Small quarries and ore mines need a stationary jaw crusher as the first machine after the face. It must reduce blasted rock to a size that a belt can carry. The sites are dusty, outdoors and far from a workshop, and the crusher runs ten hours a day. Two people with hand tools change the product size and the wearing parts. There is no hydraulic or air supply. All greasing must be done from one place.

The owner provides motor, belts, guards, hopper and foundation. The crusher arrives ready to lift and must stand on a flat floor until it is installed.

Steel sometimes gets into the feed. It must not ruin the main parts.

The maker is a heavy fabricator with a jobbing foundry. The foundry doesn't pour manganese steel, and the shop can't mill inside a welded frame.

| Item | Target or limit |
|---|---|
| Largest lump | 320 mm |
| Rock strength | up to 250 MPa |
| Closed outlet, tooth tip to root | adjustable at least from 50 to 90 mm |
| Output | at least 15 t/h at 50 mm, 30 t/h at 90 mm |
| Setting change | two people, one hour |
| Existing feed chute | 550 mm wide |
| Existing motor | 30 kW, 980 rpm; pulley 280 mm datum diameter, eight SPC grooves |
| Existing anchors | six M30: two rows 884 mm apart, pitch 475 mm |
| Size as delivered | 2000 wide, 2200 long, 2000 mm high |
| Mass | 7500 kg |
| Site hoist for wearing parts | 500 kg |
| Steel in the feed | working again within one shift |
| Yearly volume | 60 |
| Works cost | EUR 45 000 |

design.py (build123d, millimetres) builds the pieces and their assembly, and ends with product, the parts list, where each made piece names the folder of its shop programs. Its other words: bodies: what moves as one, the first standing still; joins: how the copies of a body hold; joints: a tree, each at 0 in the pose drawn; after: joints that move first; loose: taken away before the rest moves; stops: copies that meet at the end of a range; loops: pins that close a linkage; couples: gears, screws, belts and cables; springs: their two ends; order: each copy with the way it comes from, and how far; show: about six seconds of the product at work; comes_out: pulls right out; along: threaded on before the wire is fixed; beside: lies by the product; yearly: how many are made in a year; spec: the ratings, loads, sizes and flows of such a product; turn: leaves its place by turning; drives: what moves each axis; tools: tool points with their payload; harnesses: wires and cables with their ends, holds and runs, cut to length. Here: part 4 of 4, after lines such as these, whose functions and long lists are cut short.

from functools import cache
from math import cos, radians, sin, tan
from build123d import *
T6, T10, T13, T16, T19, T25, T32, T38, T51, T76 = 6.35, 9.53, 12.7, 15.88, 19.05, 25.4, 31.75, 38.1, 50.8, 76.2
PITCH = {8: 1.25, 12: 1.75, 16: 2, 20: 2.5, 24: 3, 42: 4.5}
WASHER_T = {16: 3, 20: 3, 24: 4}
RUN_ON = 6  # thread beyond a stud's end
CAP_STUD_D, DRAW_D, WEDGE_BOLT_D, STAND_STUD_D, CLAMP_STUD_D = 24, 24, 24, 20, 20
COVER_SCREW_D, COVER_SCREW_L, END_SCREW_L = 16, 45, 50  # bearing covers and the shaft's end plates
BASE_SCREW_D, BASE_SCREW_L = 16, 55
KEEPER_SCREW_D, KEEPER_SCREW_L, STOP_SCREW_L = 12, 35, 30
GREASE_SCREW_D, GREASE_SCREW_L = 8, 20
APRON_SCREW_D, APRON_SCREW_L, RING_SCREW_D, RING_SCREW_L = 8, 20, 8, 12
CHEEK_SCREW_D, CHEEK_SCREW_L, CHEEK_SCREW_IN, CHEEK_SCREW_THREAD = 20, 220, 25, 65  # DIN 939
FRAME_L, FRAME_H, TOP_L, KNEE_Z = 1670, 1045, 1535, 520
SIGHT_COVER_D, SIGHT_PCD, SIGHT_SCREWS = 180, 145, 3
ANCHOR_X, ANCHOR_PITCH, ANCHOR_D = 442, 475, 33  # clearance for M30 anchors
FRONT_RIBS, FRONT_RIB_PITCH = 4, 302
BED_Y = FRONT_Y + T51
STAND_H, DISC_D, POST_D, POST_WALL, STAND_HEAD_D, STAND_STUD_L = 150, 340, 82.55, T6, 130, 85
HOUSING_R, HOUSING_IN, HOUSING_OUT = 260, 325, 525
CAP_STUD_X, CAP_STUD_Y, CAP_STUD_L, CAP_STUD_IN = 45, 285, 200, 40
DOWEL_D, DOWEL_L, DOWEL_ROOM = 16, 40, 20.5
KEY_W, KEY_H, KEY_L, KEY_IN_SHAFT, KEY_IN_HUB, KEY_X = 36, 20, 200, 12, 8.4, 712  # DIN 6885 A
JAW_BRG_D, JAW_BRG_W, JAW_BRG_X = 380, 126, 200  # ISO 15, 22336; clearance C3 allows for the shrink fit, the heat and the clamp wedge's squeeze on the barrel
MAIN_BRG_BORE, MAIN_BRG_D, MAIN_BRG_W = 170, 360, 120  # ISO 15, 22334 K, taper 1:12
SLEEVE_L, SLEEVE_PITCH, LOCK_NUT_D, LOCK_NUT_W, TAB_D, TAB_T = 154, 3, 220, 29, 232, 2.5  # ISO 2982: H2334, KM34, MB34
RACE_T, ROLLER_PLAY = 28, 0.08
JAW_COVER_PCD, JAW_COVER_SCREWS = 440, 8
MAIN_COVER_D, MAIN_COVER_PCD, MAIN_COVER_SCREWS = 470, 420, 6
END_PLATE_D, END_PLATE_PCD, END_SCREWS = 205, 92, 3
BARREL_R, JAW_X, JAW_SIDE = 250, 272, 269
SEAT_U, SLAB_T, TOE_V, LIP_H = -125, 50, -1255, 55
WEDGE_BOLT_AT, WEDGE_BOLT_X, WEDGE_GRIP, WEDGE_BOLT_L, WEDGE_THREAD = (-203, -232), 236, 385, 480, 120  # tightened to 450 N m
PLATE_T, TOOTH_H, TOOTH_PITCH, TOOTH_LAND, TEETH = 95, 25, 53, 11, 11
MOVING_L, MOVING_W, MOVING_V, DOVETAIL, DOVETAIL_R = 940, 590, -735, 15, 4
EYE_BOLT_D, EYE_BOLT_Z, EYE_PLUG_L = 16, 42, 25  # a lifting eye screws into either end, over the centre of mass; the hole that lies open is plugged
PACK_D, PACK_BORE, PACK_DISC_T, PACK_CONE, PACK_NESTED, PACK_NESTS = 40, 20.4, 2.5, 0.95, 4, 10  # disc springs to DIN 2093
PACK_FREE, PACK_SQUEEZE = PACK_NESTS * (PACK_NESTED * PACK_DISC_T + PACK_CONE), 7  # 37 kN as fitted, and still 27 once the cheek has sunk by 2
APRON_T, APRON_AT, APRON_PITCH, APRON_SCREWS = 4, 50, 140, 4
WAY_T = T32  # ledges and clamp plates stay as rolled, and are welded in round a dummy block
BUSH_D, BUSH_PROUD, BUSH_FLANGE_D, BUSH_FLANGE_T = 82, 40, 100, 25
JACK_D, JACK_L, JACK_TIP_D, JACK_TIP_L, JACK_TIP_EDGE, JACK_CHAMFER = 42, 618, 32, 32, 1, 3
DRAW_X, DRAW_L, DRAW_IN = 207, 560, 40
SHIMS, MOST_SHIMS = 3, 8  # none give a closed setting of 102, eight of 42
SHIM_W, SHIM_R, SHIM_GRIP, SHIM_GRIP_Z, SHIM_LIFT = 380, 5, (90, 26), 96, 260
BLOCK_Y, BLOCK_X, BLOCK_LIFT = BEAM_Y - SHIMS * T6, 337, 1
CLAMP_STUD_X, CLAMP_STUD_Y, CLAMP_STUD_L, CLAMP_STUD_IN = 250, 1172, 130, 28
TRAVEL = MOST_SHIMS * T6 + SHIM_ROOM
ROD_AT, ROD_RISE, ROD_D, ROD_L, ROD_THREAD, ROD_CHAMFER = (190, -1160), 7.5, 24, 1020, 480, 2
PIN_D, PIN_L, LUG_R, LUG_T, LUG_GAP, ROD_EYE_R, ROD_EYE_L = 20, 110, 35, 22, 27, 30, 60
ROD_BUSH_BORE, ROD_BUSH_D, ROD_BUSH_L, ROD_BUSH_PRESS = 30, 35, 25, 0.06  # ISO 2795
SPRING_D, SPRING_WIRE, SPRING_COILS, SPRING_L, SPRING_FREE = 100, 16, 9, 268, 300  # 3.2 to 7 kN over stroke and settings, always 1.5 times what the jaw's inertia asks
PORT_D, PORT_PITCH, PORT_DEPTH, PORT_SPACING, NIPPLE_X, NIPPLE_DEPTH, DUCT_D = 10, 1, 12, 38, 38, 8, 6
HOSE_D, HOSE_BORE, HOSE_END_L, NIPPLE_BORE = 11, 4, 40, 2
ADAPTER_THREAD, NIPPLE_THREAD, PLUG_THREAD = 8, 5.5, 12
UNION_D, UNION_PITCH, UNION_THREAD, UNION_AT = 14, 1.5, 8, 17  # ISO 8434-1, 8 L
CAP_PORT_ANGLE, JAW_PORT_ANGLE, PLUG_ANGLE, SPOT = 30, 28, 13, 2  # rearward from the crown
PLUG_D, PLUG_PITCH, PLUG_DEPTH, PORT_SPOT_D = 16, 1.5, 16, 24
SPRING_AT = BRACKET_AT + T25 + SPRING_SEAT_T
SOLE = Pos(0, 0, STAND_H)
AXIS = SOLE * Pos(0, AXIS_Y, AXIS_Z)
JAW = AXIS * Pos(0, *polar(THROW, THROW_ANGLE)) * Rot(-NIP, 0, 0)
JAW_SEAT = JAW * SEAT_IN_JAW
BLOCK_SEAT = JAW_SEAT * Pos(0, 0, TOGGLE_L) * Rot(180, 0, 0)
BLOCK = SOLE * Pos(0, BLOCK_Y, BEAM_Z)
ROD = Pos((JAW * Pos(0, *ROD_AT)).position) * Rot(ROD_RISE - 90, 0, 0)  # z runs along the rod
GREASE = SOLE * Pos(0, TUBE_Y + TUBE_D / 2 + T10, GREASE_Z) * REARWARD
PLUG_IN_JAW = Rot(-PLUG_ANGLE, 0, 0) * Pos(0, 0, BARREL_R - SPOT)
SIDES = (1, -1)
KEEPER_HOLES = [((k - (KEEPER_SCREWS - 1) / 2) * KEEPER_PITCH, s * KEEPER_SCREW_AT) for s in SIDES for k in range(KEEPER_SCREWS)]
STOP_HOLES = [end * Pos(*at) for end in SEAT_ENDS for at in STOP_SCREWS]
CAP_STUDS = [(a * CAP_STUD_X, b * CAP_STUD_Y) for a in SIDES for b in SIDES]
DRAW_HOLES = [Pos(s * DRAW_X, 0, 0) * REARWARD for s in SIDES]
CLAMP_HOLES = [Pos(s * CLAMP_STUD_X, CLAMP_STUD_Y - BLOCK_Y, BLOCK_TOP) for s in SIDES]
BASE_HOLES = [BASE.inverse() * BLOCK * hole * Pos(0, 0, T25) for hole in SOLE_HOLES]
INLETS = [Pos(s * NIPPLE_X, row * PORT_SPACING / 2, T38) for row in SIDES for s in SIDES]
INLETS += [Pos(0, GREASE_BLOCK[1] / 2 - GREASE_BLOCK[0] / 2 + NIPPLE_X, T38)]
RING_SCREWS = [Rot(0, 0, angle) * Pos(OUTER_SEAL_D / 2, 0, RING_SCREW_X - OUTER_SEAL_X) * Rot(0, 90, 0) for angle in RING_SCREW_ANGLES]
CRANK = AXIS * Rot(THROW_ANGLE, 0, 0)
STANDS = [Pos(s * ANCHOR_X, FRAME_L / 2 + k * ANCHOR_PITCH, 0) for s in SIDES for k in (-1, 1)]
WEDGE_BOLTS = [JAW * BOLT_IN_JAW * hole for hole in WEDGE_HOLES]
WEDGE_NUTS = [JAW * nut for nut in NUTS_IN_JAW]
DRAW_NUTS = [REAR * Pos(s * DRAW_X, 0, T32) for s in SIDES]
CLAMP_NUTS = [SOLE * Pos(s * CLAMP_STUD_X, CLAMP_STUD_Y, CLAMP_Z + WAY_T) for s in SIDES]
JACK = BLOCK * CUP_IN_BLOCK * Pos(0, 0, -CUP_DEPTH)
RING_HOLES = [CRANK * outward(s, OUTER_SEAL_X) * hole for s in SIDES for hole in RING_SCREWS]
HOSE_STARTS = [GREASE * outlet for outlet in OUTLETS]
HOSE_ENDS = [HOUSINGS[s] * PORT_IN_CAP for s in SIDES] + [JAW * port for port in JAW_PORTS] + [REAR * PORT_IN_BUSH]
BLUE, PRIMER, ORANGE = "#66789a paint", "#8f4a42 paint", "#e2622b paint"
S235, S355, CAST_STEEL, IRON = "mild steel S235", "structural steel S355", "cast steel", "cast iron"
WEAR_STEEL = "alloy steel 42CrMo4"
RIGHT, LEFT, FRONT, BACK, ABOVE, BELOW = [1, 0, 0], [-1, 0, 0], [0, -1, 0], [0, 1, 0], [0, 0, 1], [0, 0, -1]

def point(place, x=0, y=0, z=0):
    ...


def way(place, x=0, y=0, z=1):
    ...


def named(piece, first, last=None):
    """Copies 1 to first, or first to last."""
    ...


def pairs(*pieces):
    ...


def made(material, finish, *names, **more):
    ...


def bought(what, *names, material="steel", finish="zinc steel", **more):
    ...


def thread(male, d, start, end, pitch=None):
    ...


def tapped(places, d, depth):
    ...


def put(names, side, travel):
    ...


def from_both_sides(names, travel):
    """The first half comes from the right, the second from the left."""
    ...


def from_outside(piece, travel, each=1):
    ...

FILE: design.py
def side_welds(k, hand):
    wall, saddle, clamp = f"Side wall-{k}", f"{hand} saddle-1", f"{hand} clamp plate-1"
    own = ["Foot flange", "Front top flange", "Rear top flange", "Front side rib", "Rear side rib", "Slant rib", "Upright rib", "Cheek wedge", "Cheek lug", "Slide ledge"]
    crossing = ["Front wall-1", "Plate ledge-1", *named("Front rib", FRONT_RIBS), *pairs("Beam plate"), "Beam web-1", "Cross tube-1"]
    seams = [(wall, other) for other in crossing + [saddle, clamp] + [f"{piece}-{k}" for piece in own]]
    seams += [(wall, f"{piece}-{n}") for piece in ("Lifting hook", "Clamp gusset") for n in (k, k + 2)]
    seams += [(saddle, f"{piece}-{k}") for piece in ("Front top flange", "Rear top flange", "Slant rib", "Upright rib", "Box cover")]
    seams += [(clamp, other) for other in (f"Clamp gusset-{k}", f"Clamp gusset-{k + 2}", "Beam web-1")]
    seams += [(f"{a}-{k}", f"{b}-{k}") for a, b in (("Slant rib", "Foot flange"), ("Slant rib", "Front side rib"), ("Slant rib", "Box cover"), ("Upright rib", "Foot flange"),
                                                    ("Upright rib", "Rear side rib"), ("Upright rib", "Box cover"), ("Lifting hook", "Front top flange"))]
    return seams + [(f"Lifting hook-{k + 2}", f"Rear top flange-{k}"), (f"Slide ledge-{k}", "Beam web-1")]


def on_seat(piece, k):
    """The copies of a piece at toggle seat k."""
    return named(piece, (k - 1) * SEAT_PIECES[piece] + 1, k * SEAT_PIECES[piece])


def seat_copies(k):
    return [copy for piece in SEAT_PIECES for copy in on_seat(piece, k)]


def seat_steps(k, seat):
    ends = [step for piece in ("Toggle stop", "Stop washer", "Stop screw") for step in from_both_sides(on_seat(piece, k), 40)]
    return [{"group": f"seat {k}", "steps": [{"put": on_seat("Toggle seat", k)}, *ends]}, put(on_seat("Seat dowel", k), way(seat), 100), put(f"@seat {k}", way(seat), 100),
            *[put(on_seat(piece, k), way(seat), 60) for piece in ("Seat keeper", "Keeper washer", "Keeper screw")]]


def hose(k, name, on, length, *through):
    ends = {"block": ("Grease block-1", k, HOSE_STARTS[k - 1]), "bearing": (on, k + len(HOSE_STARTS), HOSE_ENDS[k - 1])}
    return {"name": name,
            "ends": {end: {"on": piece, "drawn": f"Hose end-{n}", "by": "fitting", "at": point(place, z=UNION_AT + HOSE_END_L), "out": way(place)} for end, (piece, n, place) in ends.items()},
            "runs": [["block", length, *[point(SOLE, *at) for at in through], "bearing"]],
            "cables": [{"kind": "black rubber grease hose", "d": HOSE_D, "from": "block", "to": "bearing"}]}


# Gas-shielded fillets of WELD_LEG; the frame is stress-relieved before its saddles are bored.
# Plate ledge, cheek wedges and slide ledges are welded to the walls along both sides, the slide ledges to the web from below only,
# and the cheek lugs on their sides and below. Beam, clamp plates and gussets take the toggle's thrust at every bite, and have
# HEAVY_WELD_LEG: under 25 N/mm2 in the throat. Clamp plates and gussets are also bevelled from both sides and welded through;
# the grooves under their beads are not drawn. Beads on undersides and round tube, wedges, lugs and small weldments are not drawn
BEADS = {"Beam box weld": "Beam web-1", "Rear plate welds": "Rear plate-1", "Right rib welds": "Side wall-1", "Left rib welds": "Side wall-2",
         "Top welds": "Side wall-1", "Chamber weld": "Front wall-1", "Guide welds": "Beam web-1"}
WELDS = side_welds(1, "Right") + side_welds(2, "Left")
WELDS += [(f"{piece}-1", on) for piece, on in BEADS.items()] + [(copy, "Front wall-1") for copy in named("Front bay weld", FRONT_RIBS - 1)]
WELDS += [("Front wall-1", other) for other in named("Front rib", FRONT_RIBS) + ["Plate ledge-1"]]
WELDS += [(beam, other) for beam in pairs("Beam plate") for other in ("Beam web-1", "Rear plate-1")]
WELDS += [(f"Stand post-{k}", f"Stand {end}-{k}") for k in range(1, len(STANDS) + 1) for end in ("disc", "head")]
WELDS += [("Jack bush-1", "Rear plate-1"), ("Grease pad-1", "Cross tube-1"), ("Jack head-1", "Jack screw-1"), ("Rod eye-1", "Tension rod-1")]
WELDS += [("Bracket base-1", "Spring bracket-1"), *[(brace, other) for brace in pairs("Bracket brace") for other in ("Bracket base-1", "Spring bracket-1")]]

SEAT_PIECES = {"Toggle seat": 1, "Seat dowel": 1, "Toggle stop": 2, "Stop washer": len(STOP_HOLES), "Stop screw": len(STOP_HOLES),
               "Seat keeper": 2, "Keeper washer": len(KEEPER_HOLES), "Keeper screw": len(KEEPER_HOLES)}
CLOSE_BY, OPEN_BY = TRAVEL - SHIMS * T6, SHIMS * T6
DRAW_TURNS = 13

DRAW_TAIL = BLOCK_Y + DRAW_L - DRAW_IN - FRAME_L - T32 - WASHER_T[DRAW_D]
CLAMP_TAIL = CLAMP_STUD_L - CLAMP_STUD_IN - WAY_T - WASHER_T[CLAMP_STUD_D]
CHEEKS = ["Right cheek plate-1", "Left cheek plate-1"]
SPARE_SHIMS = named("Shim", SHIMS + 1, MOST_SHIMS)
APRON_STACK = [["Dust apron-1"], ["Apron strip-1"], named("Apron washer", APRON_SCREWS), named("Apron screw", APRON_SCREWS)]
SLACKENED = {"right clamp nut": 90, "left clamp nut": 90, "right draw nut": 360 * DRAW_TURNS, "left draw nut": 360 * DRAW_TURNS}
BITE = JAW * Pos(0, SEAT_U - PLATE_T, MOVING_V)
CRUSHING_FORCE = 600000
GREASE_DEPTHS = [r - d / 2 + RACE_T / 2 for r, d in ((HOUSING_R, MAIN_BRG_D), (BARREL_R, JAW_BRG_D)) for _ in SIDES] + [(BUSH_D - JACK_D) / 2 - 2 * SPOT]

product = {
    "name": "Jaw crusher 400 x 600",
    "yearly": 60,
    "pieces": {
        **made(S355, BLUE, "Side wall", "Front wall", "Front rib", "Beam plate", "Beam web", "Right clamp plate", "Left clamp plate", "Clamp gusset"),  # these carry the crushing force
        **made(S235, BLUE, "Plate ledge", "Foot flange", "Front top flange", "Rear top flange", "Front side rib", "Rear side rib", "Slant rib", "Upright rib",
               "Box cover", "Lifting hook", "Cheek wedge", "Cheek lug", "Rear plate", "Slide ledge", "Cross tube", "Grease pad", "Stand post"),
        **made(S235, BLUE, "Sight cover", "Seat keeper", "Toggle stop", "Apron strip", "Bracket base", "Spring bracket", "Bracket brace", "Rod eye", "Front spring seat", "Rear spring seat", "Grease block"),
        **made(S235, "#6b6868 paint", "Stand disc"),
        **made(S355, ORANGE, "End plate"),
        **made(S235, "steel", "Grease ring", "Spacer ring", "Shim"),
        **made(S235, BLUE, "Tension rod", threads=thread(True, ROD_D, ROD_L - ROD_THREAD, ROD_L)),
        **made(S355, BLUE, "Jack bush", threads=thread(False, JACK_D, -BUSH_FLANGE_T, T32 + BUSH_PROUD)),
        **made(S355, "steel", "Jack screw", threads=thread(True, JACK_D, JACK_TIP_L, JACK_L)),
        **made(S235, BLUE, "Stand head", threads=thread(False, STAND_STUD_D, 0, T19)),
        **made(CAST_STEEL, BLUE, "Right cap", "Left cap", "Swing jaw"),
        **made(CAST_STEEL, BLUE, "Right saddle", "Left saddle", threads=tapped([Pos(*at) for at in CAP_STUDS], CAP_STUD_D, CAP_STUD_IN + RUN_ON)),
        **made(CAST_STEEL, BLUE, "Adjusting block", threads=tapped(DRAW_HOLES, DRAW_D, DRAW_IN + RUN_ON) + tapped(CLAMP_HOLES, CLAMP_STUD_D, CLAMP_STUD_IN + RUN_ON)),
        **made(CAST_STEEL, PRIMER, "Clamp wedge"),
        **made(WEAR_STEEL, BLUE, "Fixed jaw plate", "Right cheek plate", "Left cheek plate"),
        **made(WEAR_STEEL, PRIMER, "Moving jaw plate"),
        **made("cast iron GJL-300", "#3c404d paint", "Pulley", "Flywheel", inside=BLUE),
        **made(IRON, BLUE, "Jaw cover", "Frame cover", "Jaw seal ring", "Outer seal ring"),
        **made("cast iron GJL-300", PRIMER, "Toggle plate"),
        **made("rubber NR", "black rubber", "Dust apron"),
        **made("alloy steel 42CrMo4", "steel", "Eccentric shaft", "Pivot sleeve"),
        **made("graphite-plugged bronze", "bronze", "Thrust cup"),
        **made("wear steel 450 HB", "steel", "Toggle seat", "Jack fork"),
        **made("spring steel", "black paint", "Return spring"),
        **made("card", "card", "Jaw cover gasket", "Frame cover gasket"),
        **bought("welding filler ISO 14341-A G 3Si1, as laid", "Front bay weld", *BEADS, finish=BLUE),
        **bought("spherical roller bearing 22336 C3 W33, 180 x 380 x 126", "Jaw bearing outer", material="bearing steel 100Cr6", finish="steel", grams=28000),
        **bought("spherical roller bearing 22336 C3 W33, 180 x 380 x 126", "Jaw bearing inner", material="bearing steel 100Cr6", finish="steel", grams=41000),
        **bought("spherical roller bearing 22334 K W33, 170 x 360 x 120", "Frame bearing outer", material="bearing steel 100Cr6", finish="steel", grams=24000),
        **bought("spherical roller bearing 22334 K W33, 170 x 360 x 120", "Frame bearing inner", material="bearing steel 100Cr6", finish="steel", grams=34000),
        **bought("adapter sleeve H2334", "Adapter sleeve", finish="steel", threads=thread(True, MAIN_BRG_BORE, MAIN_BRG_W, SLEEVE_L, SLEEVE_PITCH)),
        **bought("lock nut KM34", "Lock nut", finish="steel", threads=thread(False, MAIN_BRG_BORE, 0, LOCK_NUT_W, SLEEVE_PITCH)),
        **bought("tab washer MB34", "Tab washer", finish="steel"),
        **bought(f"parallel key DIN 6885 A {KEY_W} x {KEY_H} x {KEY_L}", "Wheel key", "Plate key", "Wall key", material="steel C45", finish="steel"),
        **bought(f"square head bolt M{WEDGE_BOLT_D} x {WEDGE_BOLT_L}, grade 8.8", "Wedge bolt", finish=PRIMER, threads=thread(True, WEDGE_BOLT_D, WEDGE_THREAD - WEDGE_BOLT_L, -WEDGE_BOLT_L)),
        **bought(f"oil-filled bronze bush ISO 2795 {ROD_BUSH_BORE} x {ROD_BUSH_D} x {ROD_BUSH_L}", "Rod bush", material="sintered bronze", finish="bronze"),
        **bought("grease nipple DIN 71412 A M10 x 1", "Grease nipple", threads=thread(True, PORT_D, 0, -NIPPLE_THREAD, PORT_PITCH)),
        **bought("straight stud adapter ISO 8434-1, M10 x 1 to 8 L", "Hose adapter",
                 threads=thread(True, PORT_D, 0, -ADAPTER_THREAD, PORT_PITCH) + thread(True, UNION_D, UNION_AT - UNION_THREAD - UNION_PITCH, UNION_AT, UNION_PITCH)),
        **bought("crimped hose end with swivel nut DKOL 8 L, M14 x 1.5, 400 bar", "Hose end", threads=thread(False, UNION_D, -UNION_THREAD, 0, UNION_PITCH)),
        **bought("screw plug DIN 910 M16 x 1.5", "Relief plug", finish="blackened steel", threads=thread(True, PLUG_D, 0, -PLUG_THREAD, PLUG_PITCH)),
        **bought(f"ISO4017 M{COVER_SCREW_D}x{COVER_SCREW_L}", "Frame cover screw", "Jaw cover screw"),
        **bought(f"ISO4017 M{COVER_SCREW_D}x{END_SCREW_L}", "End screw", finish=ORANGE),
        **bought(f"stud DIN 939 M{CHEEK_SCREW_D} x {CHEEK_SCREW_L}, grade 8.8", "Cheek screw", finish="blackened steel",
                 threads=thread(True, CHEEK_SCREW_D, -CHEEK_SCREW_THREAD, 0) + thread(True, CHEEK_SCREW_D, -CHEEK_SCREW_L, -CHEEK_SCREW_L - CHEEK_SCREW_IN)),
        **bought(f"disc spring stack DIN 2093, {PACK_NESTS} x {PACK_NESTED} discs {PACK_D} x {PACK_BORE} x {PACK_DISC_T}, free length {PACK_FREE:g}", "Cheek spring",
                 material="spring steel", finish="blackened steel"),
        **bought(f"ISO4026 M{RING_SCREW_D}x{RING_SCREW_L}", "Ring screw"),
        **bought(f"ISO4026 M{EYE_BOLT_D}x{EYE_PLUG_L}", "Eye plug", finish=BLUE),
        **bought(f"ISO4017 M{APRON_SCREW_D}x{APRON_SCREW_L}", "Apron screw"),
        **bought(f"ISO4017 M{BASE_SCREW_D}x{BASE_SCREW_L}", "Bracket screw"),
        **bought(f"ISO4017 M{PIN_D}x{PIN_L}", "Pivot bolt"),
        **bought(f"ISO4017 M{KEEPER_SCREW_D}x{KEEPER_SCREW_L}", "Keeper screw"),
        **bought(f"ISO4017 M{KEEPER_SCREW_D}x{STOP_SCREW_L}", "Stop screw", "Sight screw"),
        **bought(f"ISO4017 M{GREASE_SCREW_D}x{GREASE_SCREW_L}", "Grease block screw"),
        **bought(f"ISO2338 {DOWEL_D}x{DOWEL_L}", "Cap dowel", "Seat dowel", finish="steel"),
        **bought(f"ROD M{CAP_STUD_D}x{CAP_STUD_L}", "Cap stud", finish=BLUE),
        **bought(f"ROD M{DRAW_D}x{DRAW_L}", "Draw rod"),
        **bought(f"ROD M{CLAMP_STUD_D}x{CLAMP_STUD_L}", "Clamp stud"),
        **bought(f"ROD M{STAND_STUD_D}x{STAND_STUD_L}", "Stand stud", finish=BLUE),
        **bought("ISO4032 M24", "Cap nut", finish=BLUE),
        **bought("ISO4032 M24", "Wedge nut", "Rod nut"),
        **bought("ISO7040 M24", "Draw nut"),
        **bought("ISO7040 M20", "Clamp nut", "Cheek nut", finish=BLUE),
        **bought("ISO4032 M20", "Stand nut", "Pivot nut", finish=BLUE),
        **bought(f"ISO4032 M{JACK_D}", "Jack head", finish="blackened steel"),
        **bought("ISO7089 M24", "Cap washer", finish=BLUE),
        **bought("ISO7089 M24", "Wedge washer", "Draw washer", "Rod washer"),
        **bought("split lock washer DIN 127 B M16", "Frame cover washer", "Jaw cover washer", "Bracket washer"),
        **bought("split lock washer DIN 127 B M16", "End washer", finish=ORANGE),
        **bought("split lock washer DIN 127 B M12", "Keeper washer", "Stop washer", "Sight washer"),
        **bought("split lock washer DIN 127 B M8", "Grease block washer", "Apron washer"),
        **bought("ISO7089 M20", "Clamp washer", "Cheek washer", finish=BLUE),
        **bought("wide washer ISO 7093 M20", "Stand washer", finish=BLUE),
    },
    "bodies": {
        "frame": ["Side wall-1"],
        "shaft": ["Eccentric shaft-1", "Pulley-1", "Flywheel-1", *named("End washer", 2 * END_SCREWS), *named("End screw", 2 * END_SCREWS), *named("Ring screw", 2 * len(RING_SCREWS)),
                  *pairs("Grease ring", "Jaw bearing inner", "Jaw seal ring", "Spacer ring", "Adapter sleeve", "Frame bearing inner", "Tab washer", "Lock nut", "Outer seal ring", "Wheel key", "End plate")],
        "jaw": ["Swing jaw-1", "Moving jaw plate-1", "Clamp wedge-1", "Relief plug-1", "Plate key-1", "Pivot sleeve-1", "Pivot bolt-1", *seat_copies(1),
                *named("Hose adapter", 8, 9), *named("Hose end", 8, 9), *[copy for layer in APRON_STACK for copy in layer],
                *pairs("Jaw bearing outer", "Jaw cover gasket", "Jaw cover", "Pivot nut"), *named("Wedge bolt", 3), *named("Wedge washer", 3), *named("Wedge nut", 6),
                *named("Jaw cover washer", 2 * JAW_COVER_SCREWS), *named("Jaw cover screw", 2 * JAW_COVER_SCREWS)],
        "toggle": ["Toggle plate-1"],
        "block": ["Adjusting block-1", "Thrust cup-1", "Jack fork-1", "Bracket base-1", "Spring bracket-1", "Front spring seat-1", "Return spring-1", *seat_copies(2),
                  *pairs("Clamp stud", "Clamp washer", "Draw rod", "Bracket brace"), *named("Bracket washer", len(BASE_HOLES)), *named("Bracket screw", len(BASE_HOLES))],
        "rod": ["Tension rod-1", "Rod eye-1", "Rod bush-1", "Rear spring seat-1", "Rod washer-1", *pairs("Rod nut")],
        "jack": ["Jack screw-1", "Jack head-1"],
        **{f"shim {k}": [f"Shim-{k}"] for k in range(1, SHIMS + 1)},
        "right draw nut": ["Draw nut-1"], "left draw nut": ["Draw nut-2"],
        "right clamp nut": ["Clamp nut-1"], "left clamp nut": ["Clamp nut-2"],
    },
    "joins": [
        *[[a, b, "weld"] for a, b in WELDS],
        *[[copy, "Eccentric shaft-1", "press"] for copy in pairs("Jaw bearing inner", "Jaw seal ring")],  # warmed and shrunk on
        *[[copy, "Eccentric shaft-1", "press"] for copy in pairs("Adapter sleeve")],  # slid on, then squeezed shut by the bearing's taper
        *[[f"Frame bearing inner-{k}", f"Adapter sleeve-{k}", "press"] for k in (1, 2)],
        *[[wheel, "Eccentric shaft-1", "press"] for wheel in ("Pulley-1", "Flywheel-1")],  # drawn up their tapers by the end screws
        ["Thrust cup-1", "Adjusting block-1", "press"],
        ["Jack fork-1", "Bracket base-1", "rests"],
        ["Rod bush-1", "Rod eye-1", "press"],
    ],
    "joints": [
        {"name": "shaft", "type": "hinge", "on": "frame", "moves": "shaft", "at": point(AXIS), "axis": RIGHT},
        {"name": "swing", "type": "hinge", "on": "shaft", "moves": "jaw", "at": point(JAW), "axis": RIGHT},
        {"name": "setting", "type": "slide", "on": "frame", "moves": "block", "at": point(BLOCK), "axis": FRONT, "range": [-OPEN_BY, CLOSE_BY], "after": SLACKENED},
        {"name": "toggle", "type": "hinge", "on": "block", "moves": "toggle", "at": point(BLOCK_SEAT), "axis": RIGHT},  # it rolls in an open groove, in which spring and weight keep it
        {"name": "rod", "type": "hinge", "on": "jaw", "moves": "rod", "at": point(ROD), "axis": RIGHT},
        {"name": "jack", "type": "hinge", "on": "block", "moves": "jack", "at": point(JACK), "axis": FRONT,
         "range": [-360 * OPEN_BY / PITCH[JACK_D], 360 * CLOSE_BY / PITCH[JACK_D]], "after": SLACKENED},
        *[{"name": f"{hand} draw nut", "type": "screw", "on": "block", "moves": f"{hand} draw nut", "at": point(place), "axis": BACK, "pitch": PITCH[DRAW_D],
           "range": [0, 360 * DRAW_TAIL / PITCH[DRAW_D]], "comes_out": True}
          for hand, place in zip(("right", "left"), DRAW_NUTS)],
        *[{"name": f"{hand} clamp nut", "type": "screw", "on": "block", "moves": f"{hand} clamp nut", "at": point(place), "axis": ABOVE, "pitch": PITCH[CLAMP_STUD_D],
           "range": [0, 360 * CLAMP_TAIL / PITCH[CLAMP_STUD_D]], "comes_out": True}
          for hand, place in zip(("right", "left"), CLAMP_NUTS)],
        *[{"name": f"shim {k}", "type": "slide", "on": "frame", "moves": f"shim {k}", "at": point(BLOCK, y=(SHIMS - k + 0.5) * T6), "axis": ABOVE, "range": [0, SHIM_LIFT], "loose": True}
          for k in range(1, SHIMS + 1)],  # squeezed by the block at work, and loose only once it is jacked forward
    ],
    "loops": [
        {"between": ["toggle", "jaw"], "at": point(JAW_SEAT), "axis": RIGHT},  # no pin: the other open groove
        {"between": ["rod", "block"], "type": "slot", "at": point(ROD, z=SPRING_AT), "axis": RIGHT, "along": way(ROD)},  # the rod slides and rocks in the front seat's flared bore
    ],
    "couples": [{"follows": "setting", "drive": "jack", "ratio": PITCH[JACK_D] / 360, "between": ["Jack bush-1", "Jack screw-1"]}],
    "stops": [{"joint": "setting", "at": -OPEN_BY, "between": ["Adjusting block-1", "Beam web-1"]},
              {"joint": "setting", "at": CLOSE_BY, "between": ["Clamp stud-1", "Right clamp plate-1"]}],
    "springs": [{"copy": "Return spring-1", "from": ["block", point(ROD, z=SPRING_AT)], "to": ["rod", point(ROD, z=SPRING_AT + SPRING_L)]}],
    # 30 kW at 275 rpm from the site's motor and belts, taken in at the pulley's grooves
    "drives": [{"joint": "shaft", "rated": 1000, "peak": 2000, "speed": 1650, "brake": False}],
    "tools": [{"on": "Moving jaw plate-1", "at": point(BITE), "payload_kg": 200}],  # a chamber full of rock
    # No supply, motor, sensor or switch is on the machine: the site's 30 kW, 380 V motor turns the pulley through eight SPC belts.
    "harnesses": [
        *[hose(k, f"{hand} frame bearing hose", f"{hand} cap-1", 950, (s * 240, 1500, 960), (s * 330, 1480, 1180), (s * 370, 1420, 1400), (s * 400, 1300, 1480))
          for k, s, hand in ((1, 1, "Right"), (2, -1, "Left"))],
        *[hose(k, f"{hand} jaw bearing hose", "Swing jaw-1", 750, (s * 260, 1480, 1000), (s * 335, 1470, 1200), (s * 255, 1400, 1355))
          for k, s, hand in ((3, 1, "Right"), (4, -1, "Left"))],
        hose(5, "Jack screw hose", "Jack bush-1", 520, (0, 1545, 720), (0, 1690, 495)),
    ],
    "order": [
        # the frame is welded
        {"put": ["Side wall-2"]},
        {"group": "beam", "steps": [{"put": ["Beam web-1"]}, put(pairs("Beam plate"), BACK, 40)]},
        put("@beam", RIGHT, 100),
        put(["Front wall-1", "Cross tube-1", "Cheek wedge-2", "Cheek lug-2", "Left clamp plate-1"], RIGHT, 100),
        put(pairs("Slide ledge"), RIGHT, 700),
        {"group": "right wall", "steps": [{"put": ["Side wall-1"]}, put(["Cheek wedge-1", "Cheek lug-1", "Right clamp plate-1"], LEFT, 60)]},
        put("@right wall", RIGHT, 200),
        put(named("Front rib", FRONT_RIBS), FRONT, 250),
        put(["Plate ledge-1", "Grease pad-1"], BACK, 80),
        put([*named("Front bay weld", FRONT_RIBS - 1), "Guide welds-1"], FRONT, 300), put("Chamber weld-1", BACK, 100), put("Beam box weld-1", BACK, 300),
        {"group": "rear plate", "steps": [{"put": ["Rear plate-1"]}, put("Jack bush-1", FRONT, 90)]},
        put("@rear plate", BACK, 60), put("Rear plate welds-1", BACK, 60),
        put(named("Clamp gusset", 4), ABOVE, 60), put("Top welds-1", ABOVE, 200),
        put("Right saddle-1", RIGHT, 100), put("Left saddle-1", LEFT, 100),
        *[step for piece in ("Foot flange", "Slant rib", "Upright rib", "Front top flange", "Rear top flange", "Front side rib", "Rear side rib", "Box cover") for step in from_outside(piece, 180)],
        put(["Lifting hook-1", "Lifting hook-3"], RIGHT, 180), put(["Lifting hook-2", "Lifting hook-4"], LEFT, 180),
        put("Right rib welds-1", RIGHT, 180), put("Left rib welds-1", LEFT, 180),
        # stands, studs and dowels
        *[step for k in range(1, len(STANDS) + 1) for step in (
            {"group": f"stand {k}", "steps": [{"put": [f"Stand disc-{k}"]}, *[put(f"Stand {piece}-{k}", ABOVE, 40) for piece in ("post", "head", "stud")]]},
            put(f"@stand {k}", BELOW, 80))],
        *[{"put": named(piece, first, first + 1), "path": [[0, 0, 50], [s * 200, 0, 0]]} for piece in ("Stand washer", "Stand nut") for first, s in zip((1, 3), SIDES)],
        put(named("Cap dowel", 4), ABOVE, 40), put(named("Cap stud", 8), ABOVE, 60),
        # setting gear
        {"group": "block", "steps": [{"put": ["Adjusting block-1"]}, put("Thrust cup-1", BACK, 40), *seat_steps(2, BLOCK_SEAT)]},
        {"put": ["@block"], "path": [[0, -272, 0], [0, 0, 450], [0, 950, 0]]},
        *[put(pairs(piece), ABOVE, 120) for piece in ("Clamp stud", "Clamp washer", "Clamp nut")],
        put(pairs("Draw rod"), BACK, 450), put(pairs("Draw washer"), BACK, 160), put(pairs("Draw nut"), BACK, 160),
        {"group": "jack", "steps": [{"put": ["Jack screw-1"]}, put("Jack head-1", BACK, 40)]},
        put("@jack", BACK, 400),
        {"group": "bracket", "steps": [{"put": ["Bracket base-1"]}, put("Spring bracket-1", FRONT, 40), *from_outside("Bracket brace", 100)]},
        {"put": ["@bracket"], "path": [[0, 0, -65], [0, 700, 0]]},
        *[put(named(piece, len(BASE_HOLES)), BELOW, 80) for piece in ("Bracket washer", "Bracket screw")],
        *[put(copy, ABOVE, SHIM_LIFT) for copy in ["Jack fork-1", *named("Shim", SHIMS)]],
        # both jaw bearings are shrunk on and left to cool; then the swing jaw is built on its shaft and hoisted in
        {"group": "swing jaw", "steps": [
            {"put": ["Eccentric shaft-1"]},
            *from_outside("Grease ring", 750),
            put(["Jaw bearing inner-1", "Jaw bearing outer-1"], RIGHT, 750),
            put(["Jaw bearing inner-2", "Jaw bearing outer-2"], LEFT, 750),
            put("Swing jaw-1", LEFT, 1150),
            *from_outside("Jaw cover gasket", 600), *from_outside("Jaw cover", 600),
            *from_outside("Jaw cover washer", 60, JAW_COVER_SCREWS), *from_outside("Jaw cover screw", 60, JAW_COVER_SCREWS),
            *from_outside("Jaw seal ring", 600), *from_outside("Spacer ring", 550), *from_outside("Adapter sleeve", 500),
            put(["Frame bearing inner-1", "Frame bearing outer-1"], RIGHT, 500), put(["Frame bearing inner-2", "Frame bearing outer-2"], LEFT, 500),
            *from_outside("Tab washer", 400), *from_outside("Lock nut", 400),
            put("Relief plug-1", way(JAW * PLUG_IN_JAW), 30),
            *seat_steps(1, JAW_SEAT),
            put("Plate key-1", way(JAW, y=-1, z=0), 150),
            {"put": ["Moving jaw plate-1"], "path": [way(JAW, z=30), way(JAW, y=-200, z=0)]},
            put("Clamp wedge-1", way(WEDGE_BOLTS[0]), 150),
            put(named("Wedge bolt", 3), way(WEDGE_BOLTS[0]), 520),
            *[put(names, way(WEDGE_NUTS[0]), 120) for names in (named("Wedge washer", 3), named("Wedge nut", 3), named("Wedge nut", 4, 6))],
            put("Toggle plate-1", way(JAW_SEAT), 100),
            *[put(layer, way(JAW_SEAT), 40) for layer in APRON_STACK],
        ]},
        {"put": ["@swing jaw"], "turn": {"at": point(AXIS), "axis": RIGHT, "angle": -7}, "from": ABOVE, "travel": 1500},
        put(["Right cap-1", "Left cap-1"], ABOVE, 280),
        *[put(names, ABOVE, 100) for names in (named("Cap washer", 8), named("Cap nut", 8), named("Cap nut", 9, 16))],
        *from_outside("Frame cover gasket", 400), *from_outside("Frame cover", 400),
        *from_outside("Frame cover washer", 60, MAIN_COVER_SCREWS), *from_outside("Frame cover screw", 60, MAIN_COVER_SCREWS), *from_outside("Outer seal ring", 350),
        *[put(f"Ring screw-{k}", way(place), 40) for k, place in enumerate(RING_HOLES, 1)],
        # tension rod and spring
        {"group": "rod", "steps": [{"put": ["Tension rod-1"]}, put("Rod eye-1", way(ROD, z=-1), 30), put("Rod bush-1", RIGHT, 40), put("Pivot sleeve-1", RIGHT, 40)]},
        put("@rod", way(ROD), 900),
        put("Pivot bolt-1", RIGHT, 600), put("Pivot nut-1", LEFT, 600), put("Pivot nut-2", LEFT, 600),
        *[put(copy, way(ROD), 750) for copy in ("Front spring seat-1", "Return spring-1", "Rear spring seat-1", "Rod washer-1", "Rod nut-1", "Rod nut-2")],
        # chamber, wheels and grease lines
        put("Wall key-1", BACK, 40), {"put": ["Fixed jaw plate-1"], "path": [[0, KEY_IN_SHAFT, 0], [0, 0, 1100]]}, put(CHEEKS, ABOVE, 1200),
        put("Eye plug-1", ABOVE, 40),
        *[put(names, ABOVE, 500) for names in (pairs("Cheek screw"), pairs("Cheek washer"), pairs("Cheek spring"), named("Cheek washer", 3, 4), pairs("Cheek nut"))],
        put(pairs("Wheel key"), way(CRANK, y=1, z=0), 40),
        put("Pulley-1", RIGHT, 280), put("Flywheel-1", LEFT, 280),
        *from_outside("End plate", 40), *from_outside("End washer", 60, END_SCREWS), *from_outside("End screw", 60, END_SCREWS),
        *from_outside("Sight cover", 180), *from_outside("Sight washer", 60, SIGHT_SCREWS), *from_outside("Sight screw", 60, SIGHT_SCREWS),
        put("Grease block-1", BACK, 60), put(named("Grease nipple", 5), BACK, 30),
        *[{"put": pairs(piece), "path": [[0, -22, 0], [0, 0, -60], [0, 300, 0]]} for piece in ("Grease block washer", "Grease block screw")],
        *[put(f"{piece}-{k}", way(place), 30) for piece in ("Hose adapter", "Hose end") for k, place in enumerate(HOSE_STARTS + HOSE_ENDS, 1)],
        {"put": SPARE_SHIMS, "path": [[0, 0, T19], [0, FRAME_L, 0]]},
    ],
    "beside": SPARE_SHIMS,
    "show": [{"move": {"shaft": 1440}, "seconds": 4, "steady": True}, {"move": SLACKENED, "seconds": 0.7}, {"move": {"jack": 360 * CLOSE_BY / PITCH[JACK_D]}, "seconds": 1.5}],
    "spec": {
        "size": [1730, 1900, 1775],  # with the stands and the jack screw
        "grams": 6500000,
        "loads": [{"joint": "shaft", "newton_metres": 1000},
                  {"on": "Moving jaw plate-1", "newtons": CRUSHING_FORCE, "way": way(JAW, y=1, z=0), "at": point(BITE)},
                  {"on": "Fixed jaw plate-1", "newtons": CRUSHING_FORCE, "way": FRONT, "at": [0, BED_Y + PLATE_T, point(BITE)[2]]}],
        "work": [{"drive": "jack", "by": "arm", "out": "setting", "travel": TRAVEL, "newtons": 6700}],
        "flows": [{"of": "grease", "in": point(GREASE * inlet, z=NIPPLE_DEPTH), "out": point(port, z=-depth), "bore": NIPPLE_BORE}
                  for inlet, port, depth in zip(INLETS, HOSE_ENDS, GREASE_DEPTHS)],
        "mates": [["Pulley-1", "V pulley SPC"], *[[copy, f"holes {ANCHOR_PITCH}"] for copy in pairs("Foot flange")]],
    },
}
